We are a start-up that sells a water-based liquid polish for small metal and wooden goods. Our customers are finishing shops that still spray it by hand, so we need a floor-standing six-axis automatic polish spraying machine to place with them.

1. We expect to place 60 machines a year. The first must reach users soon, so no part may wait for dedicated tooling.
2. The work is up to 170 mm across, 100 mm tall and 5 kg with its holder. Its top and whole side are coated in one clamping, with the nozzle at least 70 mm from the surface.
3. The gun with its fittings weighs up to 1.5 kg. It must move at 700 mm/s across, 500 mm/s in depth and 200 mm/s in height, and be re-aimed at 180°/s. If the work is turned, we need 120 rpm; above that the wet film runs.
4. An operator loads the work by hand from the front.
5. The machine must stand within 1,000 mm width, 1,200 mm depth and 2,100 mm height, on uneven floors, and weigh at most 200 kg. Shops will want to wheel it elsewhere.
6. Each site has a 230 V single-phase 16 A outlet, compressed air at up to 0.7 MPa and a 200 mm exhaust duct.
7. Air must enter the spray opening at 0.4 m/s or more. The mist filter must be changeable without taking the booth apart.
8. It carries at least 1.5 l of polish, and a leak of that much inside the booth must be caught.
9. Overspray must stay away from the electrics and the precision guides.
10. One button stops everything. The gun must not sink when power fails.
11. This is a middle-priced machine: cost matters, but not ahead of an even coat.
12. The builder is a small special-machine shop. It can't pay for moulds or press tools, and two fitters assemble each machine with hand tools.

---

**What the work asks of the gun**

1. **Turn the work.** To coat a still part from all sides at 45°, the quill that carries the gun would have to stand 185 mm before and behind it. That is 370 mm of depth travel, and as much again across. On a spindle, one flank is enough. The six axes are therefore X, Y, Z, swivel, tilt and work spin.

2. **Size the travel from the flank shot.** The nozzle lies 101 mm below the tilt axis and 30 mm to one side. Tilted 45°, it is 50 mm nearer the work than the quill and 93 mm below the axis. A 70 mm stand-off adds 50 mm each way, so the quill stands 85 + 50 + 50 = 185 mm from the spindle. X travels ±200 mm between buffers, and ±192 mm inside its limit sensors. Y travels 350 mm and Z 175 mm, with 8 mm lost at each end in the same way.

3. **Make the work's height adjustable.** A longer Z would raise the cabinet. Instead the spindle stands on two crossbars between slotted uprights, and the support can be set up to 150 mm lower.

**Keeping mist away from the guides**

4. **Put the slides above the booth.** A jointed arm on the rear wall would need about 550 mm of reach. The gun alone would load its shoulder with 1.5 × 9.81 × 0.55 = 8 N m, and every joint would stand in the spray. A gantry in a closed cabinet sends one moving part through the roof, a 30 mm quill; two fixed conduits pass it in grommets. A trough on the X carriage, two brushes and two bellows close the opening round it. A filtered fan blows air into the cabinet.

5. **Use stainless steel where it is wet.** Frame, booth and panels are 304. Posts and rails are 40 × 40 × 2 tube, the booth is 1.2 mm sheet and the panels are 1.5 mm. The tray is welded tight. Its drip pan holds 555 × 440 × 14.8 mm, or 3.6 l. The tray round the pan is flat, and polish that landed there would run out at the front, so a 10 mm lip closes that edge. Silicone-free sealant closes the walls' foot seams, the pan's rim and the tray's screw holes.

**Three slides from one drive**

6. **Use ball screws throughout.** A belt at 20 mm a turn would suit X, but a broken belt would drop Z. One screw drive for all three lets them share mount, cap, end block and coupling. X and Y use a 400 W motor and 16 mm lead: 0.88 × 1.27 × 2π / 0.016 = 439 N rated, three times that at peak. Z has 10 mm lead, 702 N and a spring-applied brake, because a ball screw runs back under load.

7. **Stop before the buffers.** Stopping from 700 mm/s in the 8 mm between sensor and buffer is 31 m/s². About 28 kg moves with a 1.5 kg gun, and the motor's rotor and the screw act like 12 kg more, so it takes 1.2 kN against a peak of 1.3 kN. The masses are estimates and the margin is small, and each millisecond before the drive reacts uses 0.7 mm of the 8. So this stop isn't shown yet: how far ahead of the sensors the controller must slow X has to be worked out from that delay, and the stop is to be tested.

8. **Carry the gantry on solid bar.** Two 40 mm square aluminium beams span 700 mm. Under 200 N at mid-span each sags about 0.1 mm (FL³/48EI). The Y beam is 50 mm square. The rear X beam is dowelled to its pads, and the front one is set parallel to it.

9. **Check the quill in a hard stop.** Some 6 kg at 31 m/s² is 186 N, about 345 mm below the lower bearing. On a 30/20 mm tube this gives 30 MPa and 0.5 mm of deflection, so the controller holds coating moves to 5 m/s², which leaves 0.5 × 5 / 31 = 0.08 mm.

**Aiming and turning**

10. **Gear the small motors.** Each turning axis has a planetary gearbox and a toothed belt.

| Axis | Need | Rated |
|---|---|---|
| Swivel | 1.9 N m (6 kg at 100 mm, 180°/s in 0.1 s) | 5.6 N m |
| Tilt | 1.5 × 9.81 × 0.106 = 1.6 N m | 5.6 N m |
| Spin | 1.1 N m (5 kg disc, 120 rpm in 0.2 s) | 11.3 N m |

The 15 mm belts bear 420 N, and the drives' peaks are held to that. Swivel runs in two 6906 bearings, tilt in two 6001 and the spindle in two 6004. Tilt and spindle also have lip seals.

**Air, polish and leads**

11. **Draw air through the open front.** The 900 m³/h fan gives 0.25 m³/s through 0.74 × 0.66 m, or 0.5 m/s. The filter cassette slides out sideways from a box on the back.

12. **Keep hoses out of the cabinet.** Pot, pump, regulators and valves hang on a rear panel. A leak at the pot would reach the floor, so a tray on the base rail below holds 248 × 138 × 61 mm, or 2.1 l. The hoses pass the booth's rear wall and reach the head in a loose conduit. The leads of the Y, Z and swivel motors lie in one layer in drag chains of 63 mm radius, 7.9 times their diameter.

13. **Stop in two steps.** The latching emergency stop vents the valves and brakes the axes. After 0.3 s it removes drive torque, closes the Z brake and drops the contactor. Fed ahead of the contactor, the exhaust fan would keep running, so it has two of the contactor's four poles. The cabinet fan is wired beside the contactor's coil and stops with it.

**Making 60 a year without moulds or press tools**

- **Tube, bar and slotted profile:** sawn to length. Rails have vent holes for welding. Gantry pads are drilled and tapped through one jig after welding, because heat moves the frame.
- **Sheet and flat plates:** laser cut, and folded where needed. Booth sheets are cut to the measured bays.
- **Aluminium carriages, mounts and head plates:** milled, with related bearing seats cut in one set-up where possible, then anodised.
- **Shafts, spindle and chuck:** turned, with flats, keyways and holes milled.
- **Bought:** motors, gearboxes, screws, rails, bearings, belts, gun, pump, valves, fans, filters, drives and switchgear.

**Assembly and service**

1. Weld the frame, booth, lip, pot tray and brackets; seal the walls' foot seams; fit the feet and castors.
2. Build both X beams on the bench and bolt them to their pads.
3. Add saddles, trough, bellows, Y beam, Z plate, swivel housing, quill and drives.
4. Fit uprights, crossbars, drip pan and spindle; seal the pan's rim and the tray's screw holes.
5. Clamp the finished head on the quill, then fit the gun.
6. Fit the wired backplate, exhaust and air units; run leads and close the panels.

For service, the rear hatch opens the electrics. The hatch and side panels hang on pins while their screws are out.

**Check against the brief**

The front door, the tilt brake and stronger castors are still missing from the model and are due before release.

- **Volume and early delivery:** no moulds or press tools, only simple drill jigs. Lead times for the bellows and end-machined screws are to be checked.
- **Work size:** met. 191 mm across turns in front of the spindle motor's hood, even with its belt at the slackest setting. With the support 50 mm low, the nozzle rises 83 mm above 100 mm work and reaches the foot of its side at 45°. It can't spray the lower side square-on, so film evenness there is to be tested.
- **Gun and work loads:** 1.5 kg and 5 kg are within drive torque; to be tested at full load.
- **Speeds:** met by motor speed. At 3,000 rpm the screws allow 800, 800 and 500 mm/s, swivel and tilt 900°/s, and the spindle 150 rpm; its drive is set to 120 rpm, above which the film runs.
- **Front loading:** the work can be loaded from the front, but safe loading is missed: the opening has no door or light curtain. The machine needs a finger-safe mesh door, locked while any axis moves. Its hinges, guard lock and safety circuit have to be worked out; air speed is to be tested through it.
- **Space:** met at 865 mm over the foot pads, 1,059 mm from key switch to duct spigot, and 1,863 mm high.
- **Mass:** 181 kg estimated, without the door; to be weighed with it.
- **Uneven floor:** met by levelling feet, each of which can screw out a further 140 − 118 = 22 mm and still fill its weld nut.
- **Wheeling it elsewhere:** missed on an uneven floor. Four lockable castors are bolted to plates under the corners. Chosen by the usual rule that three of the four carry the machine, each bears 181 / 3 = 60 kg of its 70 kg. Where one wheel hangs free on an uneven floor, the two on a diagonal can bear 181 / 2 = 90 kg each, which is over their rating. Castors for at least 200 / 2 = 100 kg each must replace them, with height and swing checked against the feet; wheeling across such a floor is then to be tested. The present castors swing within 60 mm, and the feet begin 67 mm from their pivots. They hang 25 mm above the floor; the feet screw up by 46 mm and so set the machine on them. Tipping on them is to be tested.
- **Supplies:** met: 7 A for the drives, 0.8 A for the exhaust fan and 3.1 × 24 / 230 = 0.3 A for the 24 V rail make 8.1 A of the outlet's 16 A. Drive peaks on the 10 A breaker are to be tested. The air units accept 0.7 MPa, and the spigot fits a 200 mm duct.
- **Air speed:** 0.5 m/s by fan rating; to be tested with a loaded filter. Filter access is met.
- **Polish and leaks:** the 2 l pot meets the volume, and the pan holds 3.6 l. The lip and the sealed seams keep a leak on the tray until it reaches the pan; catching it is to be tested. The pot itself hangs outside the booth, over its own 2.1 l tray. A leak there runs past the pump and valves on its way down, and whether all of it lands in the tray is to be tested.
- **Overspray:** brush and bellows sealing is to be tested, as are the hoods over the tilt and spin motors, which stand in the booth.
- **Stop button:** met in the circuit. A plain push button wouldn't stay in, so it is a latching emergency stop, red on yellow, and it ends motion, spraying and both fans. The contactor carries 7 + 0.8 = 7.8 A of its 18 A. The relay's contact for coil and cabinet fan carries (5 + 3) / 24 = 0.33 A of its 3 A. The stop is to be tested, and so is whether mist then drifts out or up into the cabinet.
- **Power loss:** Z has a brake; its holding is to be tested. Missed on tilt, which has none: a 1.5 kg gun may swing down. Its motor needs a brake too, which makes it about 35 mm longer, and the hood must grow with it to 200 mm from the quill. At the right end of X it would then reach 192 + 200 = 392 mm, past the wall at 370 mm. Which positions of X, Y and swivel the controller must bar, to keep it off the wall and the door, has to be worked out, and its clearance is to be checked.
- **Cost:** not costed; parts and hours have to be priced before release.
- **Hand assembly:** met in principle, but gaps are tight: 2 mm between X chain and hatch, and 2 mm between trough and gantry pads. Both need checking on every machine.

design.py (build123d, millimetres) builds the pieces and their assembly, and ends with product, the parts list, where each made piece names the folder of its shop programs. Its other words: bodies: what moves as one, the first standing still; joins: how the copies of a body hold; joints: a tree, each at 0 in the pose drawn; stops: copies that meet at the end of a range; couples: gears, screws, belts and cables; cables: drawn only; order: each copy with the way it comes from, and how far; show: about six seconds of the product at work; slings: cloth or cord fast to two bodies; bends: pressed aside as the other moves; carries: the load of its use; yearly: how many are made in a year; spec: the ratings, loads, sizes and flows of such a product; drives: what moves each axis; tools: tool points with their payload. Part 1 of 6:

FILE: design.py
"""Six-axis automatic polish spraying machine: X, Y and Z slides in the cabinet, a swivelling quill, a tilting gun and a work spindle."""
import math
from functools import cache

from build123d import *


UP, DOWN, LEFT, RIGHT, FRONT, BACK = (0, 0, 1), (0, 0, -1), (-1, 0, 0), (1, 0, 0), (0, -1, 0), (0, 1, 0)
LOW = (Align.CENTER, Align.CENTER, Align.MIN)
BOTH = (-1, 1)
CORNERS = [(-1, -1), (1, -1), (1, 1), (-1, 1)]

# ---- screws
PITCH = {3: 0.5, 4: 0.7, 5: 0.8, 6: 1, 8: 1.25, 16: 2}
CLEAR = {3: 3.4, 4: 4.5, 5: 5.5, 6: 6.6, 8: 9, 16: 17.5}
COUNTERBORE = {4: (8, 4.4), 5: (10, 5.4), 6: (11, 6.4), 8: (15, 8.6)}
CAP_HEAD = {3: (5.5, 2.5), 4: (7, 3), 5: (8.5, 4), 6: (10, 5), 8: (13, 6)}  # ISO 4762: head, key
BUTTON_HEAD = {3: (5.7, 1.65, 2), 4: (7.6, 2.2, 2.5), 5: (9.5, 2.75, 3), 6: (10.5, 3.3, 4)}  # ISO 7380: head, height, key
HEX_HEAD = {4: (7, 2.8), 5: (8, 3.5), 8: (13, 5.3)}  # ISO 4017: across flats, height
CAPTIVE_WASHER = (9, 0.8)  # ISO 10644 M4: outside, thickness; it bridges the gearboxes' slots
NUT = {3: (5.5, 2.4), 4: (7, 3.2), 6: (10, 5.2), 16: (24, 8)}  # across flats, height
CLINCH_HOLE, STANDOFF_HOLE, STUD_HOLE = 5.4, 4.2, 4
LEAD_IN = 0.5
KEYS = {10: (3, 1.8, 18), 14: (5, 3, 20), 15: (5, 3, 20), 20: (6, 3.5, 20)}  # DIN 6885 A, by shaft: width and height, depth in the shaft, length
CHUCK_PIN, HEAD_PIN, STOP_PIN, GANTRY_PIN, PIN_FIT = (3, 12), (4, 16), (5, 16), (6, 20), 0.02  # dowels; a hole that grips one is reamed so much under, one that slides on it so much over

# ---- frame
WIDTH, DEPTH, HEIGHT = 820, 800, 1860
TUBE, TUBE_WALL, TUBE_R = 40, 2, 3
BASE_Z, TRAY_Z, ROOF_Z = 105, 600, 1270
LEVELS = [BASE_Z, TRAY_Z - TUBE, ROOF_Z, HEIGHT - TUBE]  # undersides of the rails
BAY_W, BAY_D, BOOTH_H, CABINET_H = WIDTH - 2 * TUBE, DEPTH - 2 * TUBE, ROOF_Z - TRAY_Z, LEVELS[3] - ROOF_Z - TUBE
POST_X, POST_Y = (WIDTH - TUBE) / 2, (DEPTH - TUBE) / 2
CABINET_Z = ROOF_Z + TUBE + CABINET_H / 2
VENT_D = 4  # lets the welding gas out of each rail
POST_CAP_T, PLATE_T = 3, 5
CASTOR_PLATE, CASTOR_LAP = 125, 20
CASTOR_AT, CASTOR_PITCH = (63, 51), (80, 60)  # from the inner corner of the rails
CASTOR_BOLTS = [(CASTOR_AT[0] + sx * CASTOR_PITCH[0] / 2, CASTOR_AT[1] + sy * CASTOR_PITCH[1] / 2) for sx, sy in CORNERS]
CASTOR_TOP, CASTOR_H, CASTOR_TRAIL, CASTOR_WHEEL = (105, 80, 3), 75, 20, (50, 8, 22)  # top plate, height over all, trail, and the wheel's outside, bore and width
CASTOR_AXLE_Z = CASTOR_TOP[2] + CASTOR_WHEEL[0] / 2 - CASTOR_H  # from the underside of the top plate
TAB, TAB_T, TAB_HOLE = 45, 5, 14
HANGER, HANGER_HOLE, STUD_L, CHAIN_STUD_L = (30, 9), 5.5, 12, 8  # side panels and hatch hang on two pins, so far from their upper corners
FOOT_D, FOOT_PAD, FOOT_TOP, WELD_NUT_H = 85, 8, 140, 13

# ---- sheet
BOOTH_T, BOOTH_R, FLANGE, SEAM = 1.2, 1.5, 20, 0.1  # each sheet is cut to its bay as measured on the welded frame, and its flanges are dressed to meet the tubes
PANEL_T, PANEL_GAP = 1.5, 1
PANEL_LIP, PANEL_R, PANEL_EAR, PANEL_RELIEF = 15, 2, 50, 2  # folded lips stiffen front, top and hatch; a flat ear lies on each tab
WINDOW_W, WINDOW_D, WINDOW_Y, PAN_DEEP, PAN_RIM = 555, 440, -30, 16, 26
PAN_SCREWS = [(sx * x, sy * y) for x, y in ((WINDOW_W / 2 + 15, 170), (180, WINDOW_D / 2 + 15)) for sx, sy in CORNERS]
DRAIN_HOLE = 16.5
TRAY_LIP = (3, 10)  # thickness and height; it stands on the front rail and keeps spilt polish on the tray
PORT_D, PORT_Z = 188, 772
COLLAR_D, COLLAR_WALL, COLLAR_L, FAN_FLANGE_T = 204, 2, TUBE - BOOTH_T, 5  # 200 mm exhaust
EXHAUST_FAN, EXHAUST_FAN_L, EXHAUST_FAN_PITCH, SPIGOT_D, SPIGOT_L = 225, 80, 170, 199, 35  # the spigot takes a 200 mm duct to the outside
FILTER_PAD, FILTER_BOX, FILTER_WALL = (287, 592, 48), (296, 604, 100), 1  # 900 m3/h give 0.5 m/s in the booth's opening and 1.5 m/s in the pad
FILTER_DOOR_T, FILTER_DOOR_SCREWS, FLOW_SWITCH = 2, [(s * 200, z) for s in BOTH for z in (13, 87)], (90, 200)
ROOF_WINDOW_X, ROOF_SHEET_Z = -290, ROOF_Z + 2
GROMMET_HOLE, SMALL_GROMMET_HOLE, SMALL_GROMMET_BORE, CONDUIT_D = 32, 25, 16, 26  # a motor's plug passes the small hole; its grommet is slit, and goes on after
TRAY_GLAND, WALL_GLAND, ROOF_GROMMETS = (-338, 330), (85, 1235), [(-350, 330), (350, 330)]
GLAND_32 = (32, 14, 24, CONDUIT_D, 38)  # conduit gland M32 x 1.5: thread, its length, bore, conduit, across flats
GRIP_L, GRIP_LINES = 34, [(-7.5, -2, 6), (0, -2, 6), (7.5, -2, 6), (0, 6.5, 8), (0, -8.5, 4)]  # five lines fill a third of a conduit: x, y, across
GLAND_PLAY, GLAND_HEX, GLAND_SOCKET = 0.5, 5, 22

# ---- cabinet front
SCREEN_Z, SCREEN_BEZEL, SCREEN_CUTOUT, SCREEN_PROUD, SCREEN_DEEP = 1465, (203, 150), (192, 138), 6, 34
BUTTON_X, KEY_X, BUTTON_Z, BUTTON_PITCH, BUTTON_HOLE, PURGE_HOLE, LEGEND_Z = 215, 293, 1502, 55, 22.3, 16.2, 1552
BUTTONS = [(BUTTON_X, BUTTON_Z - k * BUTTON_PITCH - CABINET_Z) for k in range(3)]
KEY_AT, PURGE_AT = (KEY_X, BUTTONS[0][1]), (KEY_X, BUTTONS[2][1])
CABINET_FAN_AT, CABINET_FAN, CABINET_FAN_PITCH, FAN_FILTER_T, FAN_MAT = (60, 125), 120, 105, 10, (94, 6)
HANDLES_AT, HANDLE_PITCH, HANDLE_D, HANDLE_H = [(s * 300, -10) for s in BOTH], 100, 10, 35
SUPPLY_PANEL, SUPPLY_PANEL_T, SUPPLY_Y, SUPPLY_WINDOW = (130, 100), 3, -140, (108, 72)  # fixed to the post behind a window in the hatch
SUPPLY_X = (BAY_W - SUPPLY_PANEL[0]) / 2
INLET_AT, INLET_HOLE, INLET_PITCH, SWITCH_AT, SWITCH_DEEP = (30, 0), 30, 44, (-30, 0), 45  # on the supply panel

# ---- pose and travel of the quill
QUILL_X, QUILL_Y = -108, -150
X_TRAVEL, Y_TRAVEL, Z_TRAVEL = (-200, 200), (-200, 150), (-90, 85)  # at the top the nozzle stands 140 over the chuck, and the gun's hoses just clear the trough
TURN_LIMIT = 95  # swivel and tilt meet their stop pins here; the controller keeps within 90

# ---- ball screw drive, alike on X, Y and Z: x along the screw from its fixed shoulder, z up from the seat
AXIS_H, SCREW_D, XY_LEAD, Z_LEAD = 31, 16, 16, 10
MOUNT_L, MOUNT_W, MOUNT_FLOOR, BEARING_WALL, MOTOR_WALL = 80, 62, 12, 20, 14
MOUNT_SCREWS = [(x, s * 20) for x in (-30, -56) for s in BOTH]
CAP, CAP_T, CAP_PCD, CAP_BORE, CAP_GAP = 50, 4, 37, 22, 0.5  # the bearings stand proud of the mount by the gap, so that the cap clamps them at any width tolerance
CAP_SCREWS = [p for s in BOTH for p in ((s * CAP_PCD / 2, 0), (0, s * CAP_PCD / 2))]  # between the nut's screws, whose heads pass them
BUFFER_D, CAP_BUFFER_D, BUFFER_L = 34, 27, 10  # the cap's buffer stands inside the nut's screw heads; each gives 5 mm
NUT_D, NUT_L, NUT_FLANGE, NUT_FLANGE_T, NUT_FLATS, NUT_PCD = 28, 57, 48, 10, 40, 38
NUT_START = CAP_T + BUFFER_L
HOUSING_L, HOUSING_W, HOUSING_PITCH = 40, 44, 24
HOUSING_MID = NUT_START + NUT_FLANGE_T + HOUSING_L / 2
END_T, END_W, END_H, END_PITCH = 14, 52, 50, 40
OVERTRAVEL = 8
SENSOR_L, SENSOR_PITCH, SENSOR_H = 25, 16, 10  # the sensors reach 4 mm on steel and 1.6 on aluminium; the gap is 1
JOURNAL_L, DRIVE_END_L, COUPLING_D, COUPLING_L, COUPLING_AT = 30, 15, 30, 33, -64
COUPLING_HUB, COUPLING_PINCH = 11, (4, 10.3)  # clamp hubs: length, and where the screw's head bears
B7001, B6000, B6001, B6004, B6906 = (12, 28, 8), (10, 26, 8), (12, 28, 8), (20, 42, 12), (30, 47, 9)  # bore, outside, width
BALL_D = 4.8  # in the 6906
CIRCLIP = {10: (9.6, 1, 1.1, 1.8, 3.3), 20: (19, 1.2, 1.3, 2.6, 4), 30: (28.6, 1.5, 1.6, 3.5, 5)}  # DIN 471: groove, thickness, groove width, ring width, lugs
FLOAT, TIGHT, SLIP = 0.5, 0.01, 0.03  # room for a warm screw; what a bearing seat has over, and a sliding seat under, its size
N7 = -0.02  # a bore that grips an outer ring

# ---- servo motors and gearboxes: flange, pilot, bolt circle, screw, shaft, shaft length
MOTOR_60, MOTOR_40 = (60, 50, 70, 5, 14, 30), (40, 30, 46, 4, 8, 25)
GEARBOX_60, GEARBOX_42 = (60, 40, 52, 5, 14, 32), (42, 35, 46, 4, 10, 26)
MOTOR_400_L, BRAKE_MOTOR_L, MOTOR_200_L, MOTOR_100_L, GEARBOX_60_L, GEARBOX_42_L = 99, 136, 80, 70, 70, 56
MOTOR_FLANGE_T, PILOT_H = 7, 3
BELT_PITCH, SMALL_TEETH, TILT_TEETH, LARGE_TEETH, PULLEY_SPARE, FLAT_DEEP = 5, 18, 34, 36, 3, 0.5  # 5GT
BELT_W, BELT_PULL = 15, 420  # N that a belt bears; at their drives' peaks swivel, tilt and spin pull 393, 416 and 420
PULLEY_FACE = BELT_W + PULLEY_SPARE
PULLEY_HUB, LONG_HUB, CLAMP_HUB, CLAMP_HUB_D, HUB_PINCH = 7, 13, 12, 52, (7, 20.5)
PULLEYS = {  # keyed pulleys: teeth, bore, hub's diameter and length, and how far along it the set screw bears on the key
    "Swivel pinion": (SMALL_TEETH, 10, 24, PULLEY_HUB, 3.5), "Tilt pinion": (TILT_TEETH, 10, 24, PULLEY_HUB, 12), "Spin pinion": (SMALL_TEETH, 14, 28, LONG_HUB, 9),
    "Tilt pulley": (TILT_TEETH, 15, 32, PULLEY_HUB, 4.5), "Spindle pulley": (LARGE_TEETH, 20, 36, PULLEY_HUB, 4.5)}
BELT_LINE = PULLEY_HUB + PULLEY_FACE / 2  # from a pulley's hub end to the middle of its belt
SWIVEL_CENTRES, TILT_CENTRES, SPIN_CENTRES, TAKE_UP, SPIN_TAKE_UP = 65.9, 65, 134.2, 1, 2  # belts 270, 300 and 405 long

# ---- gantry: z from the top of its pads; on the carriages x and y from the quill
GANTRY_Z, PAD, PAD_T = 1280, 40, 6
RAIL_15 = dict(w=15, h=15, screw=4, hole=4.5, head=7.5, sink=5.3, top=28, gap=4.3, block_w=34, block_l=61, steel_l=39, pitch=(26, 26), deep=5)
RAIL_20 = dict(w=20, h=17.5, screw=5, hole=6, head=9.5, sink=8.5, top=30, gap=4.6, block_w=44, block_l=77, steel_l=50, pitch=(36, 32), deep=6)
RAIL_PITCH, REBATE = 60, 1
X_BEAM, X_BEAM_L, X_BEAM_YS, X_BEAM_BOLT = 40, 736, (-333, 267), (350, 13.5)
X_RAIL_L, X_RAIL_MID, X_BLOCKS = 558, 89, (45, 135)
X_SCREW_Y, X_NUT_X, DRIVE_PLATE_T, DRIVE_PLATE_W = 326, 86, 15, 70
DRIVE_PLATE_BOLTS = [-170, -20, 130, 280]
SADDLE_X, SADDLE_W, SADDLE_T, X_CHAIN_Y = (22, 166), 44, 12, 377.5
SADDLE_Z = X_BEAM - REBATE + RAIL_15["top"]
Y_BEAM, Y_BEAM_X, Y_BEAM_Y, Y_BEAM_BOLT, Y_BEAM_PIN = 50, 139, (-355, 289), 14, (135, 14)
Y_BEAM_Z, Y_BEAM_MITRE = SADDLE_Z + SADDLE_T, 15  # its front end slants away from the start button's contact block
Y_RAIL_L, Y_RAIL_MID, Y_BLOCKS, Y_NUT_Y = 520, -65, (-80, 0), -40
Y_RAIL_X, Y_RAIL_Z, Y_SCREW_Z = Y_BEAM_X - Y_BEAM / 2 + REBATE, Y_BEAM_Z + Y_BEAM / 2, Y_BEAM_Z + Y_BEAM + AXIS_H
Z_PLATE_T, Z_PLATE_Y, Z_PLATE_Z = 12, (-106, 30), (15, 435)
Z_PLATE_BACK = Y_RAIL_X - RAIL_20["top"]
Z_PLATE_X = Z_PLATE_BACK - Z_PLATE_T
Z_RAIL_L, Z_RAIL_MID, Z_SCREW_Y = 306, 168, -70
TROUGH_X, TROUGH_Z, TROUGH_SIDE, TROUGH_SLOT, TROUGH_SCREWS = (-40, 135), -14, 32, 34, (45, 100)
TROUGH_THREAD = 9
TROUGH_Y = (X_BEAM_YS[0] + SADDLE_W / 2, X_BEAM_YS[1] - SADDLE_W / 2)
BELLOWS_Z, BELLOWS_FOLDS, BRUSH = (-14, 8), 24, (35, 400, 1.5)
CHAIN_R, CHAIN_H, X_CHAIN_W, Y_CHAIN_W = 63, 24, 38, 30  # the leads lie in one layer, and roll at 7.9 diameters or more
CHAIN_TAB, CHAIN_TAB_T, CHAIN_PITCH, CHAIN_SPARE = 26, 3, 16, 30
CHAIN_RISER, RISER_THREAD = (20, 30), 10
Y_CHAIN_X, Y_CHAIN_Z, Y_CHAIN_END = Y_BEAM_X + Y_BEAM / 2 + 22.5, 65, -25  # beside the Y beam; its moving end from the quill
Y_CHAIN_Y = sum(Y_TRAVEL) / 2 + Y_CHAIN_END
ANGLE, ANGLE_T, ANGLE_L, CHAIN_SHELF_Y = 35, 4, 30, (-290, -30)
ANGLE_Z = Y_CHAIN_Z + 2 * CHAIN_R - ANGLE_T
CHAIN_SHELF_SCREWS = [(y, Y_BEAM_Z + 9) for y in (-270, -170, -70)]

# ---- Z carriage: z from the underside of the swivel housing
CARRIAGE_Z, SWIVEL_H, SWIVEL_W, SWIVEL_FLANGE_W, SWIVEL_FLANGE_T, LIP = 1390, 120, 58, 84, 12, 5
Z_BLOCKS = (28, 92)
Z_SADDLE_BACK = Z_PLATE_X - RAIL_15["top"]
SWIVEL_BACK = Z_SADDLE_BACK - SADDLE_T
SWIVEL_BOLTS = [(s * 35.5, z) for s in BOTH for z in (12, SWIVEL_H - 12)]
YOKE_T, YOKE_PITCH, YOKE_STEP, YOKE_STEP_Y, SWIVEL_CLEAR, CIRCLIP_ROOM = 16, 44, 8, 41, 41, 2.5
Z_SCREW_X = Z_PLATE_X - AXIS_H
SWIVEL_STOP_R, SWIVEL_STOP_OUT = 21, 5  # a pin in the quill's pulley meets one of two in the yoke
SWIVEL_BELT_Z = SWIVEL_H + YOKE_T + SWIVEL_STOP_OUT + 1 + PULLEY_FACE / 2

# ---- head: x and y from the quill, z from the head's top
HEAD_Z, HEAD_H, HEAD_X, HEAD_D, HEAD_PLATE_T = 1128, 156, (-24, 53), 76, 10
QUILL_D, QUILL_BORE = 30, 20
QUILL_L = CARRIAGE_Z + SWIVEL_BELT_Z + PULLEY_FACE / 2 + CLAMP_HUB + 2 - HEAD_Z
CLAMP_X, CLAMP_W, CLAMP_H, CLAMP_SLIT, CLAMP_PINCH, CLAMP_BOLT = (-27, 22), 50, 32, 2, -20.5, 16
SIDE_PLATE_T, MOTOR_PLATE_X, TILT_MOTOR_Z, HEAD_BOLT_Y, HEAD_PIN_Y = 16, 26, -50, 30, 18
TILT_Z = TILT_MOTOR_Z - TILT_CENTRES
SIDE_MID, MOTOR_PLATE_MID = HEAD_X[0] + SIDE_PLATE_T / 2, MOTOR_PLATE_X + HEAD_PLATE_T / 2
TILT_BELT_X, TILT_SEAL, TILT_BODY_D, TILT_TIP_X, ARM_SET_XS = 12, (12, 22, 7), 15, -52, (-35, -45)
COVER_SCREWS = [(-4, -5), (45, -5)] + [(x, z) for x in (SIDE_MID, MOTOR_PLATE_MID) for z in (-55, -128)]
END_PLATE_T, END_PLATE_SCREW_Y = 3, 25  # a straight driver passes the manifold
EDGE_SCREWS = (SIDE_MID + 7, 44)  # two screws close spare threads in the bottom's front edge
HOOD, HOOD_T, HOOD_L, HOOD_Z = (60, 100), 1.5, 107.5, -73
HOOD_X = HEAD_X[1] + END_PLATE_T
MANIFOLD_X, MANIFOLD_PITCH, MANIFOLD_H, MANIFOLD_PORTS, HOOD_OUTLET_X = 100, 44, 24, (-14, 0, 14), 82
CONDUIT_AT, CONDUIT_BRACKET_W, CONDUIT_BRACKET_T, HEAD_EARTH = (140, 73, 5), 46, 2, (146, -19)  # the conduit ends behind the hood's top
JUNCTION_BOX, JUNCTION_AT, JUNCTION_PITCH = (50, 50, 26), (10, -27), 24
JUNCTION_GLANDS, JUNCTION_GLAND_L = [(5, 9, 4), (17, 6, 2.5), (17, 20, 2.5)], 10  # on its rear face: y, z, lead
GUN_X, GUN_LEAN, GUN_BODY, GUN_SCREWS, GUN_TIP = -57, 13, (44, 40, 68), (-22, -46), -104
GUN_PORTS = [(-17, 28), (-32, -62), (-32, -80)]  # trigger air, atomising air, polish
ARM_T, ARM_HUB, ARM_X, ARM_HEEL, TILT_STOP_AT = 20, 13, -27, 31, 24  # the arm's heel meets a pin in the head's side, so far from the axis

# ---- work support and spindle
PROFILE, SLOT, SLOT_LIP, SLOT_WIDE, SLOT_FLOOR, PROFILE_CORE, PROFILE_THREAD = 30, 8.2, 2.1, 16.5, 6, 6.8, 22  # 30 series, slot 8
# For tall work the support is set up to 150 lower in the uprights' slots; the nozzle then rises to 290 over the chuck
UPRIGHT_X, UPRIGHT_YS, UPRIGHT_L, SUPPORT_Z = BAY_W / 2 - PROFILE / 2, (-235, 25), 397, 800
SIDE_BAR, SIDE_BAR_Y, CROSSBAR_YS = 20, (-365, 45), (-200, UPRIGHT_YS[1])
CROSSBAR_L, BAR_Z = BAY_W - 2 * PROFILE - 2 * SIDE_BAR, SUPPORT_Z - PROFILE / 2
BRACKET, BRACKET_W, BRACKET_T, BRACKET_HOLE = 46, 28, 4, 32
CASE_W, CASE_H, CASE_ROOF, CASE_ROOM, CASE_END, CASE_COVER_T = 92, 38, 8, 66, 4, 2  # the belt case hangs between the crossbars
CASE_Y = (-36, CROSSBAR_YS[1] - CROSSBAR_YS[0] - PROFILE - 37)
SPINDLE_Y, CASE_SCREW_X = CROSSBAR_YS[0] + PROFILE / 2 + 0.5 - CASE_Y[0], 40
CASE_SCREWS, BASE_SCREWS, PLATE_SCREWS = ([(s * CASE_SCREW_X, y) for s in BOTH for y in ys] for ys in ((-22, 60, 142), (-20, 70), (SPIN_CENTRES - 28, SPIN_CENTRES + 14)))
BASE_W, BASE_T, SPINDLE_EARTH = 134, 6, (-56, 135)
BASE_BOLTS = [(s * 56, y - SPINDLE_Y) for y in CROSSBAR_YS for s in BOTH]
SPIN_PLATE_Y, SPIN_PLATE_T, SPIN_PLATE_SINK, PINION_HOLE = (SPIN_CENTRES - 41, SPIN_CENTRES + 71), 8, 3, 34  # carries the gearbox, and slides to tighten the belt
SPIN_PULLEY_Z = -CASE_ROOF - 2 - PULLEY_FACE - PULLEY_HUB
COLUMN, COLUMN_H, COLUMN_LIP, COLUMN_PITCH, COLUMN_CLEAR, COLUMN_CAP_T = 60, 31, 3, 46, 36, 10
SPINDLE_SEAL, SPINDLE_HEAD_H, CHUCK_D, CHUCK_H, CHUCK_SPIGOT, CHUCK_DOWEL = (25, 40, 7), 16, 64, 14, 5, 8.5  # seal and dowel
CHUCK_BORE, CHUCK_PCD, CHUCK_CHAMFER = SPINDLE_SEAL[0] + 0.05, 48, 1
SPIN_HOOD, SPIN_HOOD_T, SPIN_HOOD_L, SPIN_FOOT_T, SPIN_GROMMET_Z = (70, 100), 3, 148, 3, 100  # the motor's hood stands 98 behind the spindle: work up to 190 across turns
SPIN_HOOD_Y, SPIN_CAP = SPIN_CENTRES + (SPIN_HOOD[1] - SPIN_HOOD[0]) / 2, (1.5, 7, 3, 0.2)  # cap: wall, skirt, top, and how much it is under the tube's size
HOOD_GROOVES, HOOD_GROOVE = (-17, 0, 17), (7, 1)

# ---- electrics: on the backplate, x and y from its middle as seen from the rear
BACKPLATE, BACKPLATE_T, BACKPLATE_FLANGE, BACKPLATE_Y, BACKPLATE_Z = (730, 280), 4, 144, 250, 1630
SHELF_TAB, SHELF_TAB_T, SHELF_SCREW, SHIM_T = (32, 30), 5, (BAY_W / 2 - 18, 377), 2  # the upper tabs stand clear, and are shimmed to suit
NOTCH_X, NOTCH_DEEP = (250, 334), 70  # the leads lie on the lower flange, clear of the gantry, and leave it by a notch at each end
DRIVE, DRIVE_PITCH, DRIVES_AT = (40, 150, 120), 176, [(-320 + 50 * k, 30) for k in range(6)]
DIN_L, DIN_AT, DIN_SCREW = 380, (160, 55), 182
DIN_UNITS = {"Controller": (60, 140, 90, 75), "Power supply": (160, 40, 125, 113), "Safety relay": (202, 23, 100, 110), "Contactor": (245, 45, 77, 85), "Breaker": (295, 36, 82, 70)}  # x, width, height, depth
BOARD, BOARD_T, BOARD_PITCH, BOARD_AT, STANDOFF_L = (100, 70), 1.6, (92, 62), (50, -75), 10
BOARD_HOLE, BOARD_SUPPLY_X, BOARD_INPUT_X, BOARD_CHANNELS = 3.2, 29, -10, (-20, 0, 20)  # a plug for each valve
FILTER_AT, TERMINALS_AT, FOOTED_PITCH = (300, -75), (180, -75), 90
EARTH_X, HATCH_EARTH, BACKPLATE_EARTH, LOCK_WASHER, LUG_T = -230, (150, -5), (114, -100), (7.6, 4.1, 0.9), 0.8  # earth studs on the rear rail, the hatch and the backplate

# ---- air panel at the back, x and y from its middle as seen from the rear
AIR_PANEL, AIR_PANEL_T, AIR_PANEL_AT, AIR_TONGUE = (250, 730), 4, (-275, 925), 115
AIR_COLUMNS = (55, -10, -75)  # atomising air, trigger, pump
AIR_FILTER_AT, REGULATORS_AT, VALVES_AT, PUMP_AT, POT_AT = (46, -497), [(x, -255) for x in AIR_COLUMNS], [(x, -140) for x in AIR_COLUMNS], (-15, 0), (-15, 140)
POT_D, POT_H, POT_OUTLET, POT_EARS = 110, 210, 30, [(s * 64, 170) for s in BOTH]
POT_TRAY = (AIR_PANEL[0], 140, 62)  # on the rear base rail, under the air panel; it holds 2.1 l
REGULATOR_EARS, VALVE_HOLES, PUMP_FEET = [(s * 14, 30) for s in BOTH], [(0, -17), (0, 17)], [(sx * 50, sy * 52) for sx, sy in CORNERS]


# ================================================================ features
def at(point, way=UP):
    return Plane(point, z_dir=way).location


def frame_at(point, x, z):
    return Plane(point, x_dir=x, z_dir=z).location


def square(pitch, middle=(0, 0)):
    """The corners of a square or rectangle of holes."""
    a, b = pitch if isinstance(pitch, tuple) else (pitch, pitch)
    return [(middle[0] + sx * a / 2, middle[1] + sy * b / 2) for sx, sy in CORNERS]


def diagonal(circle, middle=(0, 0)):
    """Four holes on a bolt circle, at 45 degrees."""
    return square(circle / math.sqrt(2), middle)


def moved(points, by):
    return [(x + by[0], y + by[1]) for x, y in points]


def on_x(x, points):
    return [(x, y, z) for y, z in points]


def on_y(y, points):
    return [(x, y, z) for x, z in points]


def on_z(z, points):
    return [(x, y, z) for x, y in points]


def span(size, middle=0):
    return middle - size / 2, middle + size / 2


def block(xs, ys, zs, mode=Mode.ADD):
    with Locations((xs[0], ys[0], zs[0])):
        Box(xs[1] - xs[0], ys[1] - ys[0], zs[1] - zs[0], align=Align.MIN, mode=mode)


def boss(points, way, d, length, mode=Mode.ADD):
    with Locations(*[at(p, way) for p in points]):
        Cylinder(d / 2, length, align=LOW, mode=mode)


def drill(points, way, d, depth):
    boss(points, way, d, depth, Mode.SUBTRACT)


def seat(point, way, d, depth):
    """A bore that takes a bearing, seal or pilot, with its lead-in."""
    drill([point], way, d, depth)
    with Locations(at(point, way)):
        Cone(d / 2 + LEAD_IN, d / 2, LEAD_IN, align=LOW, mode=Mode.SUBTRACT)


def gearbox_seat(face, size, wall):
    """Slots along the face's x for a gearbox's pilot and screws: it slides in them to tighten its belt."""
    _, pilot, circle, m, *_ = size
    with BuildSketch(Plane(face)) as slots:
        SlotCenterToCenter(2 * TAKE_UP, pilot + 0.1)
        with Locations(*diagonal(circle)):
            SlotCenterToCenter(2 * TAKE_UP, CLEAR[m])
    extrude(slots.sketch, amount=wall, dir=Plane(face).z_dir, mode=Mode.SUBTRACT)
    with BuildSketch(Plane(face)) as mouth:
        SlotCenterToCenter(2 * TAKE_UP, pilot + 0.1 + 2 * LEAD_IN)
    extrude(mouth.sketch, amount=2 * LEAD_IN, taper=45, mode=Mode.SUBTRACT)


def tap(points, way, m, depth):
    """Blind threads, drilled three pitches deeper."""
    drill(points, way, m, depth)
    drill(points, way, m - PITCH[m], depth + 3 * PITCH[m])


def counterbore(points, way, m, depth, sunk=None):
    drill(points, way, CLEAR[m], depth)
    drill(points, way, COUNTERBORE[m][0], sunk or COUNTERBORE[m][1])


def pierce(points, d):
    """Round holes in the sketch at hand."""
    with Locations(*points):
        Circle(d / 2, mode=Mode.SUBTRACT)


def hexagon(flats, zs, mode=Mode.ADD):
    with BuildSketch(Plane.XY.offset(zs[0])) as section:
        RegularPolygon(flats / 2, 6, major_radius=False)
    extrude(section.sketch, amount=zs[1] - zs[0], mode=mode)


def turned(points):
    """Revolves an outline of (radius, z) about z."""
    with BuildSketch(Plane.XZ) as section:
        Polygon(*points, align=None)
    revolve(section.sketch, Axis.Z)


def fold(plane, path, t, r, length):
    """Bent sheet: path runs along the middle of its thickness in the plane, and is drawn out half the length each way."""
    ways = [(Vector(b) - Vector(a)).normalized() for a, b in zip(path, path[1:])]
    sides = [Vector(-w.Y, w.X) for w in ways]
    mitres = [sides[0], *((a + b) / (1 + a.dot(b)) for a, b in zip(sides, sides[1:])), sides[-1]]
    left, right = ([Vector(p) + m * s * t / 2 for p, m in zip(path, mitres)] for s in (1, -1))
    with BuildSketch(plane) as section:
        Polygon(*left, *right[::-1], align=None)
        for k in range(1, len(path) - 1):
            inside, outside = (left[k], right[k]) if ways[k - 1].cross(ways[k]).Z > 0 else (right[k], left[k])
            fillet(section.vertices().sort_by_distance(inside)[0], r)
            fillet(section.vertices().sort_by_distance(outside)[0], r + t)
    extrude(section.sketch, amount=length / 2, both=True)


def pan(w, d, high, high_ends=None):
    """A tray of booth sheet on z = 0 with four sides folded up, open at the corners."""
    for plane, across, along, top in ((Plane.XZ, w, d, high), (Plane.YZ, d, w, high_ends or high)):
        half, mid = (across - BOOTH_T) / 2, BOOTH_T / 2
        fold(plane, [(-half, top), (-half, mid), (half, mid), (half, top)], BOOTH_T, BOOTH_R, along - 2 * (BOOTH_T + BOOTH_R))


def shaft_flat(d, zs):
    block((d / 2 - FLAT_DEEP, d), span(d), zs, Mode.SUBTRACT)


def key_floor(d):
    return d / 2 - KEYS[d][1]


def key_outline(d, narrower=0):
    """A parallel key along z, seen on its keyway's floor."""
    with BuildSketch(Plane.YZ.offset(key_floor(d))) as outline:
        SlotOverall(KEYS[d][2], KEYS[d][0] - narrower, rotation=90)
    return outline.sketch


def key_top(d):
    return key_floor(d) + KEYS[d][0]


def keyway(d, middle):
    """Closed at both ends and a tight fit (P9), on the +x side of a shaft along z."""
    extrude(Pos(0, 0, middle) * key_outline(d, PIN_FIT), amount=KEYS[d][0], dir=RIGHT, mode=Mode.SUBTRACT)


def clamp_hub(d, zs, root, pinch, m):
    """Slits a hub on its +y side and frees the jaws at root; a screw along -x draws them shut."""
    (x, y), z = pinch, sum(zs) / 2
    counterbore([(d / 2, y, z)], LEFT, m, d / 2, d / 2 - x)
    drill([(0, y, z)], LEFT, m, d / 2)
    block(span(1), (0, d), zs, Mode.SUBTRACT)
    block(span(d + 2), (0, d), span(0.8, root), Mode.SUBTRACT)


def box_tube(w, h, wall, r, length):
    with BuildSketch() as section:
        RectangleRounded(w, h, r)
        RectangleRounded(w - 2 * wall, h - 2 * wall, r - wall, mode=Mode.SUBTRACT)
    extrude(section.sketch, amount=length)


def plate(w, h, t, r=2, holes=()):
    """A flat blank on z = 0; holes are (points, diameter)."""
    with BuildSketch() as blank:
        RectangleRounded(w, h, r)
        for points, d in holes:
            pierce(points, d)
    extrude(blank.sketch, amount=t)


def rail_holes(length, middle=0):
    count = int((length - 12) // RAIL_PITCH) + 1
    return [middle + (k - (count - 1) / 2) * RAIL_PITCH for k in range(count)]


def thread_length(travel):
    return NUT_START + travel[1] - travel[0] + NUT_L + BUFFER_L


def end_screws(travel):
    return [(thread_length(travel) + END_T / 2, s * END_PITCH / 2) for s in BOTH]


def sensors(travel):
    """One sees the nut's flange, the other the far end of its housing or of the yoke, just before the nut meets a buffer."""
    seen = YOKE_T if travel == Z_TRAVEL else HOUSING_L
    return [NUT_START + OVERTRAVEL, NUT_START + travel[1] - travel[0] + NUT_FLANGE_T + seen - OVERTRAVEL]


def sensor_screws(travel):
    return [(x + s * SENSOR_PITCH / 2, 0) for x in sensors(travel) for s in BOTH]


def drive_holes(place, travel, through=None):
    """The threads that hold a ball screw drive, on the piece that carries it at place."""
    way = Plane(place).z_dir * -1
    spots = lambda points: [(place * Pos(x, y, 0)).position for x, y in points]
    if through:
        drill(spots(MOUNT_SCREWS + end_screws(travel)), way, 5, through)
    else:
        tap(spots(MOUNT_SCREWS + end_screws(travel)), way, 5, 12)
    tap(spots(sensor_screws(travel)), way, 3, 7)


# ================================================================ where the links stand
GANTRY = Pos(0, 0, GANTRY_Z)
X_CARRIAGE, Y_CARRIAGE = Pos(QUILL_X, 0, GANTRY_Z), Pos(QUILL_X, QUILL_Y, GANTRY_Z)
Z_CARRIAGE, HEAD = Pos(QUILL_X, QUILL_Y, CARRIAGE_Z), Pos(QUILL_X, QUILL_Y, HEAD_Z)
SPINDLE = Pos(0, SPINDLE_Y, SUPPORT_Z)
GUN_IN_ARM = Pos(GUN_X, -(ARM_T + GUN_BODY[1]) / 2, 0) * Rot(0, GUN_LEAN, 0)
ARM = HEAD * Pos(0, 0, TILT_Z)
GUN = ARM * GUN_IN_ARM
X_SEAT = frame_at((X_TRAVEL[0] + X_NUT_X - HOUSING_MID, X_SCREW_Y, DRIVE_PLATE_T), RIGHT, UP)
Y_SEAT = frame_at((Y_BEAM_X, Y_TRAVEL[1] + Y_NUT_Y + HOUSING_MID, Y_BEAM_Z + Y_BEAM), FRONT, UP)
Z_SEAT = frame_at((Z_PLATE_X, Z_SCREW_Y, CARRIAGE_Z - GANTRY_Z + SWIVEL_H + YOKE_T + Z_TRAVEL[1] + NUT_FLANGE_T + NUT_START), DOWN, LEFT)
SEATS = [GANTRY * X_SEAT, X_CARRIAGE * Y_SEAT, Y_CARRIAGE * Z_SEAT]
TRAVELS = [X_TRAVEL, Y_TRAVEL, Z_TRAVEL]
NUTS_AT = [NUT_START + QUILL_X - X_TRAVEL[0], NUT_START + Y_TRAVEL[1] - QUILL_Y, NUT_START + Z_TRAVEL[1]]
X_REACH, Y_REACH = SADDLE_Z - DRIVE_PLATE_T - AXIS_H, Y_BEAM_X - Z_PLATE_BACK  # from the screw to the face that its nut housing bears on


def on_screw(k, along):
    """On the axis of screw k, with z along it and x away from the seat."""
    return SEATS[k] * frame_at((along, 0, AXIS_H), UP, RIGHT)


PANELS = {  # outer face of each cabinet panel, z pointing inward, and the size of its bay
    "front": (frame_at((0, -DEPTH / 2, CABINET_Z), LEFT, BACK), BAY_W, CABINET_H),
    "left": (frame_at((-WIDTH / 2, 0, CABINET_Z), BACK, RIGHT), BAY_D, CABINET_H),
    "right": (frame_at((WIDTH / 2, 0, CABINET_Z), FRONT, LEFT), BAY_D, CABINET_H),
    "hatch": (frame_at((0, DEPTH / 2, CABINET_Z), RIGHT, FRONT), BAY_W, CABINET_H),
    "top": (frame_at((0, 0, HEIGHT), RIGHT, DOWN), BAY_W, BAY_D)}
FASCIA = frame_at((0, -DEPTH / 2, CABINET_Z), RIGHT, FRONT)  # the front panel's face, z toward the operator
HATCH = frame_at((0, DEPTH / 2, CABINET_Z), LEFT, BACK)
SUPPLY = HATCH * Pos(SUPPLY_X, SUPPLY_Y, -PANEL_T)
ELECTRICS = frame_at((0, BACKPLATE_Y, BACKPLATE_Z), LEFT, BACK)
AIR = frame_at((AIR_PANEL_AT[0], DEPTH / 2 + AIR_PANEL_T, AIR_PANEL_AT[1]), LEFT, BACK)
EXHAUST = frame_at((0, BAY_D / 2 + BOOTH_T, PORT_Z), LEFT, BACK)
FILTER = EXHAUST * Pos(0, 0, COLLAR_L + FAN_FLANGE_T)
DRIP_PAN = Pos(0, WINDOW_Y, TRAY_Z - BOOTH_T - PAN_DEEP)
POT_TRAY_AT = Pos(AIR_PANEL_AT[0], DEPTH / 2 + POT_TRAY[1] / 2, BASE_Z + 5)
SWIVEL_DRIVE = Z_CARRIAGE * frame_at((0, SWIVEL_CENTRES, SWIVEL_H + YOKE_STEP), LEFT, UP)  # faces of the gearboxes, z along the output shaft
TILT_DRIVE = HEAD * frame_at((MOTOR_PLATE_X + HEAD_PLATE_T, 0, TILT_MOTOR_Z), DOWN, LEFT)
SPIN_DRIVE = SPINDLE * frame_at((0, SPIN_CENTRES, SPIN_PLATE_T), BACK, DOWN)
GEARED = [(SWIVEL_DRIVE, GEARBOX_42, GEARBOX_42_L, MOTOR_40), (TILT_DRIVE, GEARBOX_42, GEARBOX_42_L, MOTOR_40), (SPIN_DRIVE, GEARBOX_60, GEARBOX_60_L, MOTOR_60)]
PINIONS = [SWIVEL_DRIVE * Pos(0, 0, SWIVEL_BELT_Z - SWIVEL_H - YOKE_STEP - BELT_LINE), TILT_DRIVE * Pos(0, 0, MOTOR_PLATE_X + HEAD_PLATE_T - TILT_BELT_X - BELT_LINE),
           SPIN_DRIVE * Pos(0, 0, SPIN_PLATE_T + CASE_ROOF + 2 - LONG_HUB)]
WHEELS = [Z_CARRIAGE * frame_at((0, 0, SWIVEL_BELT_Z + PULLEY_FACE / 2 + CLAMP_HUB), LEFT, DOWN), ARM * frame_at((TILT_BELT_X - BELT_LINE, 0, 0), BACK, RIGHT), SPINDLE * frame_at((0, 0, SPIN_PULLEY_Z), RIGHT, UP)]
UPRIGHTS = [(s * UPRIGHT_X, y) for y in UPRIGHT_YS for s in BOTH]
BRACKETS = [frame_at((s * UPRIGHT_X, UPRIGHT_YS[0] - PROFILE / 2, TRAY_Z), FRONT, UP) for s in BOTH] + [frame_at((s * (UPRIGHT_X - PROFILE / 2), UPRIGHT_YS[1], SUPPORT_Z), (-s, 0, 0), UP) for s in BOTH]
X_CHAIN_RUNS, Y_CHAIN_RUNS = [(CHAIN_SPARE + (travel[1] - now) / 2, CHAIN_SPARE + (now - travel[0]) / 2) for travel, now in ((X_TRAVEL, QUILL_X), (Y_TRAVEL, QUILL_Y))]  # fixed and moving run, from the loop to the screws
X_CHAIN = Pos(X_NUT_X - X_CHAIN_RUNS[0], X_CHAIN_Y, ROOF_Z + TUBE)
Y_CHAIN = X_CARRIAGE * frame_at((Y_CHAIN_X, Y_CHAIN_Y - Y_CHAIN_RUNS[0], Y_CHAIN_Z), BACK, UP)
CHAIN_ENDS = [s * CHAIN_PITCH / 2 for s in BOTH]  # two screws hold each end
RISER_H = ROOF_Z + TUBE + 2 * CHAIN_R - GANTRY_Z - Y_BEAM_Z


# ================================================================ frame
def make_post():
    with BuildPart() as post:
        box_tube(TUBE, TUBE, TUBE_WALL, TUBE_R, HEIGHT - BASE_Z)
    return post.part


def rail_tube(length):
    with BuildPart() as rail:
        box_tube(TUBE, TUBE, TUBE_WALL, TUBE_R, length)
        drill([(0, -TUBE / 2, TUBE)], BACK, VENT_D, TUBE_WALL)
    return rail.part


def make_cross_rail():
    return rail_tube(BAY_W)


def make_side_rail():
    return rail_tube(BAY_D)


def make_post_cap():
    with BuildPart() as cap:
        plate(TUBE, TUBE, POST_CAP_T, TUBE_R)
    return cap.part


def make_foot_plate():
    with BuildPart() as foot:
        plate(TUBE, TUBE, PLATE_T, TUBE_R, [([(0, 0)], CLEAR[16])])
    return foot.part


def make_castor_plate():
    """Under each corner of the stand; its four bolts take a castor for moving the machine."""
    with BuildPart() as corner:
        with BuildSketch():
            Polygon((2, -CASTOR_LAP), (CASTOR_PLATE, -CASTOR_LAP), (CASTOR_PLATE, CASTOR_PLATE), (-CASTOR_LAP, CASTOR_PLATE), (-CASTOR_LAP, 2), (2, 2), align=None)
            fillet(vertices(), 3)
            pierce(CASTOR_BOLTS, 8)
        extrude(amount=PLATE_T)
    return corner.part


def make_panel_tab():
    with BuildPart() as tab:
        with BuildSketch():
            Polygon((3, 0), (TAB, 0), (TAB, 4), (4, TAB), (0, TAB), (0, 3), align=None)
            pierce([(TAB_HOLE, TAB_HOLE)], 5)
        extrude(amount=TAB_T)
    return tab.part


PAD_PIN = (BAY_W / 2 - PAD / 2 - X_BEAM_BOLT[0], 0)
PAD_BOLTS = [(PAD_PIN[0], s * X_BEAM_BOLT[1]) for s in BOTH]


def make_gantry_pad():  # the beams are shimmed level on the four pads; the rear beam is dowelled, and the front one is set parallel to it
    with BuildPart() as pad:
        plate(PAD, PAD, PAD_T, 3, [(PAD_BOLTS, 6), ([PAD_PIN], GANTRY_PIN[0] + PIN_FIT)])
    return pad.part


def make_shelf_tab():
    with BuildPart() as tab:
        plate(*SHELF_TAB, SHELF_TAB_T, 2, [([(BAY_W / 2 - SHELF_TAB[0] / 2 - SHELF_SCREW[0], 0)], 5)])
    return tab.part


# ================================================================ booth
def make_tray():
    """Lies face down as it is folded: its y is the machine's -y."""
    flip = lambda points: [(x, -y, 0) for x, y in points]
    with BuildPart() as tray:
        pan(BAY_W - 2 * SEAM, BAY_D - 2 * SEAM, FLANGE)
        with BuildSketch():
            with Locations((0, -WINDOW_Y)):
                RectangleRounded(WINDOW_W, WINDOW_D, 4)
        extrude(amount=BOOTH_T, mode=Mode.SUBTRACT)
        drill(flip(moved(PAN_SCREWS, (0, WINDOW_Y))), UP, CLEAR[4], BOOTH_T)
        drill(flip(UPRIGHTS), UP, CLEAR[8], BOOTH_T)
        drill(flip([(x, y - PROFILE / 2 - BRACKET_HOLE) for x, y in UPRIGHTS[:2]]), UP, CLEAR[6], BOOTH_T)
        drill(flip([TRAY_GLAND]), UP, GLAND_32[0] + GLAND_PLAY, BOOTH_T)
    return tray.part


def make_drip_pan():
    """A channel with two rims; its ends are welded on tight."""
    half, low, high = (WINDOW_W + BOOTH_T) / 2, BOOTH_T / 2, PAN_DEEP - BOOTH_T / 2
    side = [(half, low), (half, high), (half + PAN_RIM, high)]
    with BuildPart() as sump:
        fold(Plane.XZ, [*[(-x, z) for x, z in side[::-1]], *side], BOOTH_T, BOOTH_R, WINDOW_D)
        drill(on_z(PAN_DEEP, PAN_SCREWS[:4]), DOWN, CLINCH_HOLE, BOOTH_T)
        drill([(0, WINDOW_D / 2 - 30, 0)], UP, DRAIN_HOLE, BOOTH_T)
    return sump.part


def make_pan_end():
    """The rear one; its origin is the drip pan's."""
    y, high = (WINDOW_D + BOOTH_T) / 2, PAN_DEEP - BOOTH_T / 2
    with BuildPart() as end:
        fold(Plane.YZ, [(y, 0), (y, high), (y + PAN_RIM, high)], BOOTH_T, BOOTH_R, WINDOW_W + 2 * BOOTH_T)
        drill(on_z(PAN_DEEP, PAN_SCREWS[6:]), DOWN, CLINCH_HOLE, BOOTH_T)
    return end.part


def make_tray_lip():
    t, high = TRAY_LIP
    with BuildPart() as lip:
        block(span(BAY_W), (0, t), (0, high))
    return lip.part


def make_pot_tray():
    """A folded band on a flat floor, welded tight."""
    w, d, high = POT_TRAY
    with BuildPart() as tray:
        box_tube(w, d, BOOTH_T, BOOTH_R + BOOTH_T, high)
        plate(w, d, BOOTH_T, BOOTH_R + BOOTH_T, [([(0, 0)], DRAIN_HOLE)])
    return tray.part


def make_booth_side():
    with BuildPart() as side:
        pan(BAY_D - 2 * SEAM, BOOTH_H - 2 * SEAM, FLANGE)
        drill([(y, 0, 0) for y in UPRIGHT_YS], UP, CLEAR[6], BOOTH_T)
    return side.part


def make_rear_wall():
    with BuildPart() as wall:
        pan(BAY_W - 2 * SEAM, BOOTH_H - 2 * SEAM, FLANGE)
        drill([(0, PORT_Z - TRAY_Z - BOOTH_H / 2, 0)], UP, PORT_D, BOOTH_T)
        drill([(-WALL_GLAND[0], WALL_GLAND[1] - TRAY_Z - BOOTH_H / 2, 0)], UP, GLAND_32[0] + GLAND_PLAY, BOOTH_T)
    return wall.part


def make_roof():
    """Open to the right, where a bellows reaches the side rail."""
    with BuildPart() as roof:
        with BuildSketch():
            Rectangle(BAY_W - 2 * SEAM, BAY_D - 2 * SEAM)
            with Locations((ROOF_WINDOW_X + BAY_W / 2, sum(TROUGH_Y) / 2)):
                RectangleRounded(BAY_W, TROUGH_Y[1] - TROUGH_Y[0] + 6, 3, mode=Mode.SUBTRACT)
            pierce(ROOF_GROMMETS, GROMMET_HOLE)
        extrude(amount=BOOTH_T)
    return roof.part


def make_exhaust_collar():
    with BuildPart() as collar:
        Cylinder(COLLAR_D / 2, COLLAR_L, align=LOW)
        Hole(COLLAR_D / 2 - COLLAR_WALL)
    return collar.part


def make_fan_flange():  # reaches down to the tray's rail, which bears the filter and the fan
    drop = PORT_Z - TRAY_Z + TUBE / 2
    with BuildPart() as flange:
        with BuildSketch():
            with Locations((0, (EXHAUST_FAN / 2 - drop) / 2)):
                RectangleRounded(EXHAUST_FAN, EXHAUST_FAN / 2 + drop, 12)
            pierce([(0, 0)], COLLAR_D - 2 * COLLAR_WALL)
            pierce(square(EXHAUST_FAN_PITCH), CLEAR[5])
        extrude(amount=FAN_FLANGE_T)
    return flange.part


AIR_SCREWS_M4 = [p for place in [AIR_FILTER_AT, *REGULATORS_AT] for p in moved(REGULATOR_EARS, place)] + moved(POT_EARS, POT_AT) + moved(PUMP_FEET, PUMP_AT)
AIR_SCREWS_M3 = [p for place in VALVES_AT for p in moved(VALVE_HOLES, place)]


def make_air_panel():
    with BuildPart() as panel:
        with BuildSketch():
            Rectangle(*AIR_PANEL)
            with Locations((AIR_PANEL[0] / 2, AIR_FILTER_AT[1] - 20)):  # down the post to the air filter
                Rectangle(AIR_TONGUE, -AIR_FILTER_AT[1], align=(Align.MAX, Align.MIN))
            fillet(vertices(), 6)
            pierce(AIR_SCREWS_M4, 4)
            pierce(AIR_SCREWS_M3, 3)
        extrude(amount=AIR_PANEL_T)
    return panel.part


# ================================================================ cabinet
def panel_screws(w, h):
    return square((w - 2 * TAB_HOLE, h - 2 * TAB_HOLE))


def hangers(w, h):
    return [(s * (w / 2 - HANGER[0]), h / 2 - HANGER[1]) for s in BOTH]


def panel_blank(w, h, hung=False):
    plate(w - 2 * PANEL_GAP, h - 2 * PANEL_GAP, PANEL_T, 2, [(panel_screws(w, h), CLEAR[5])] + [(hangers(w, h), HANGER_HOLE)] * hung)


def panel_lips(plane, across, along, s):
    """Folds two opposite edges of a blank between their ears, up (s = 1) or down, with a relief at each end."""
    edge, length, bend = across / 2 - PANEL_GAP, along - 2 * PANEL_EAR, PANEL_R + PANEL_T
    with BuildSketch(Plane((0, 0, 0), x_dir=plane.x_dir, z_dir=UP)) as cuts:
        with GridLocations(2 * edge, 1, 2, 1):
            Rectangle(2 * bend, length)
            with GridLocations(1, length + PANEL_RELIEF, 1, 2):
                SlotOverall(2 * (bend + PANEL_RELIEF), PANEL_RELIEF)
    extrude(cuts.sketch, amount=PANEL_T, mode=Mode.SUBTRACT)
    half, mid = edge - PANEL_T / 2, PANEL_T / 2
    rim = mid + s * (PANEL_LIP - mid)
    fold(plane, [(-half, rim), (-half, mid), (half, mid), (half, rim)], PANEL_T, PANEL_R, length)


def make_front_panel():
    with BuildPart() as panel:
        panel_blank(BAY_W, CABINET_H)
        panel_lips(Plane.XZ, BAY_W, CABINET_H, -1)
        panel_lips(Plane.YZ, CABINET_H, BAY_W, -1)
        with BuildSketch():
            with Locations((0, SCREEN_Z - CABINET_Z)):
                RectangleRounded(*SCREEN_CUTOUT, 1)
            with Locations(*BUTTONS, KEY_AT):
                Circle(BUTTON_HOLE / 2)
            with Locations(PURGE_AT):
                Circle(PURGE_HOLE / 2)
        extrude(amount=PANEL_T, mode=Mode.SUBTRACT)
    return panel.part


def make_side_panel():
    with BuildPart() as panel:
        panel_blank(BAY_D, CABINET_H, hung=True)
    return panel.part


def make_top_panel():
    with BuildPart() as panel:
        panel_blank(BAY_W, BAY_D)
        panel_lips(Plane.XZ, BAY_W, BAY_D, 1)
        panel_lips(Plane.YZ, BAY_D, BAY_W, 1)
    return panel.part


INLET_SCREWS = [(INLET_AT[0], INLET_AT[1] + s * INLET_PITCH / 2) for s in BOTH]
HANDLE_SCREWS = [(x, y + s * HANDLE_PITCH / 2) for x, y in HANDLES_AT for s in BOTH]


def make_supply_panel():
    with BuildPart() as panel:
        plate(*SUPPLY_PANEL, SUPPLY_PANEL_T, 2, [([INLET_AT], INLET_HOLE), (INLET_SCREWS, CLEAR[4]), ([SWITCH_AT], BUTTON_HOLE)])
    return panel.part

def make_rear_hatch():
    with BuildPart() as hatch:
        panel_blank(BAY_W, CABINET_H, hung=True)
        panel_lips(Plane.YZ, CABINET_H, BAY_W, 1)  # outward, since the X chain runs along its inside
        with BuildSketch():
            with Locations(CABINET_FAN_AT):  # the fan's guard
                with GridLocations(1, 9, 1, 10):
                    SlotOverall(88, 5)
            with Locations((-200, 100)):  # warm air leaves behind the drives
                with GridLocations(95, 12, 3, 5):
                    SlotOverall(80, 5)
            with Locations(*square(CABINET_FAN_PITCH, CABINET_FAN_AT), *HANDLE_SCREWS):
                Circle(CLEAR[4] / 2)
            with Locations((SUPPLY_X, SUPPLY_Y)):  # the mains plug must be drawn before the hatch comes away
                RectangleRounded(*SUPPLY_WINDOW, 4)
            with Locations(HATCH_EARTH):
                Circle(STUD_HOLE / 2)
        extrude(amount=PANEL_T, mode=Mode.SUBTRACT)
    return hatch.part


DRIVE_SCREWS = [(x, y + s * DRIVE_PITCH / 2) for x, y in DRIVES_AT for s in BOTH]
DIN_SCREWS = [(DIN_AT[0] + s * DIN_SCREW, DIN_AT[1]) for s in BOTH]
FOOTED_SCREWS = [(x + s * FOOTED_PITCH / 2, y) for x, y in (FILTER_AT, TERMINALS_AT) for s in BOTH]


def make_backplate():
    w, h = BACKPLATE
    half, mid = (h - BACKPLATE_T) / 2, -BACKPLATE_T / 2
    with BuildPart() as back:
        fold(Plane.YZ, [(-half, BACKPLATE_FLANGE), (-half, mid), (half, mid), (half, BACKPLATE_FLANGE)], BACKPLATE_T, BACKPLATE_T, w)
        drill(on_z(0, DRIVE_SCREWS + DIN_SCREWS + FOOTED_SCREWS), DOWN, 4, BACKPLATE_T)
        drill([(*BACKPLATE_EARTH, 0)], DOWN, STUD_HOLE, BACKPLATE_T)
        drill(on_z(0, square(BOARD_PITCH, BOARD_AT)), DOWN, STANDOFF_HOLE, BACKPLATE_T)
        drill([(s * SHELF_SCREW[0], -h / 2, SHELF_SCREW[1] - BACKPLATE_Y) for s in BOTH], BACK, CLEAR[5], h)
        with BuildSketch(Plane.XZ.offset(h / 2)):
            with Locations(*[(s * sum(NOTCH_X) / 2, BACKPLATE_FLANGE) for s in BOTH]):
                RectangleRounded(NOTCH_X[1] - NOTCH_X[0], 2 * NOTCH_DEEP, 10)
        extrude(amount=-BACKPLATE_T, mode=Mode.SUBTRACT)
    return back.part


def make_interface_board():
    """Switches the three valves from the controller's outputs."""
    with BuildPart() as board:
        with BuildSketch():
            Rectangle(*BOARD)
            pierce(square(BOARD_PITCH), BOARD_HOLE)
        extrude(amount=BOARD_T)
    return board.part


# ================================================================ ball screw drives
def make_screw_mount():
    """Holds the fixed bearings and the motor in line; their seats face apart, and the coupling takes up the 0.05 that two set-ups leave."""
    with BuildPart() as mount:
        block((-MOUNT_L, -CAP_GAP), span(MOUNT_W), (0, 2 * AXIS_H))
        block((MOTOR_WALL - MOUNT_L, -BEARING_WALL), span(MOUNT_W), (MOUNT_FLOOR, 2 * AXIS_H), Mode.SUBTRACT)
        drill(on_z(0, MOUNT_SCREWS), UP, CLEAR[5], MOUNT_FLOOR)
        seat((-CAP_GAP, 0, AXIS_H), LEFT, B7001[1], 2 * B7001[2] - CAP_GAP)
        drill([(0, 0, AXIS_H)], LEFT, CAP_BORE + 1, BEARING_WALL)
        tap(on_x(-CAP_GAP, moved(CAP_SCREWS, (0, AXIS_H))), LEFT, 4, 10)
        seat((-MOUNT_L, 0, AXIS_H), RIGHT, MOTOR_60[1], PILOT_H + 1)
        drill([(-MOUNT_L, 0, AXIS_H)], RIGHT, COUPLING_D + 4, MOTOR_WALL)
        tap(on_x(-MOUNT_L, diagonal(MOTOR_60[2], (0, AXIS_H))), RIGHT, 5, MOTOR_WALL)
    return mount.part


def make_bearing_cap():
    with BuildPart() as cap:
        plate(CAP, CAP, CAP_T, 5, [([(0, 0)], CAP_BORE), (CAP_SCREWS, CLEAR[4])])
    return cap.part


def make_end_block():
    """Its bearing floats on the screw's journal."""
    with BuildPart() as end:
        block((0, END_T), span(END_W), (0, END_H))
        chamfer(end.edges().filter_by(Axis.X).group_by(Axis.Z)[-1], 1)
        seat((END_T, 0, AXIS_H), LEFT, B6000[1] + N7, END_T)
        counterbore([(END_T / 2, s * END_PITCH / 2, END_H) for s in BOTH], DOWN, 5, END_H, 8)
    return end.part


def nut_housing(reach, width, screws, depth):
    """z along the screw; the face at x = reach bears on the carriage."""
    with BuildPart() as housing:
        block((-NUT_FLATS / 2, reach), span(width), (0, HOUSING_L))
        chamfer(housing.edges().filter_by(Axis.Z), 1)
        seat((0, 0, 0), UP, NUT_D + 0.1, HOUSING_L)
        tap(on_z(0, diagonal(NUT_PCD)), UP, 5, 12)
        tap(on_x(reach, screws), LEFT, 5, depth)
    return housing.part


def make_x_nut_housing():
    return nut_housing(X_REACH, HOUSING_W, X_HOUSING_SCREWS, 9)


def make_y_nut_housing():
    return nut_housing(Y_REACH, NUT_FLATS, square(HOUSING_PITCH, (0, HOUSING_L / 2)), 12)


# ================================================================ gantry
X_HOUSING_SCREWS = square((33, 12), (0, 27))  # across and along the screw, clear of the nut's bore and threads
X_BEAM_BOLTS = [(sx * X_BEAM_BOLT[0], sy * X_BEAM_BOLT[1]) for sx, sy in CORNERS]
X_BEAM_PINS = [(s * X_BEAM_BOLT[0], 0) for s in BOTH]
DRIVE_PLATE_X = (X_SEAT.position.X - MOUNT_L, X_SEAT.position.X + thread_length(X_TRAVEL) + END_T)
DRIVE_PLATE_Y = X_BEAM_YS[1] + X_BEAM / 2
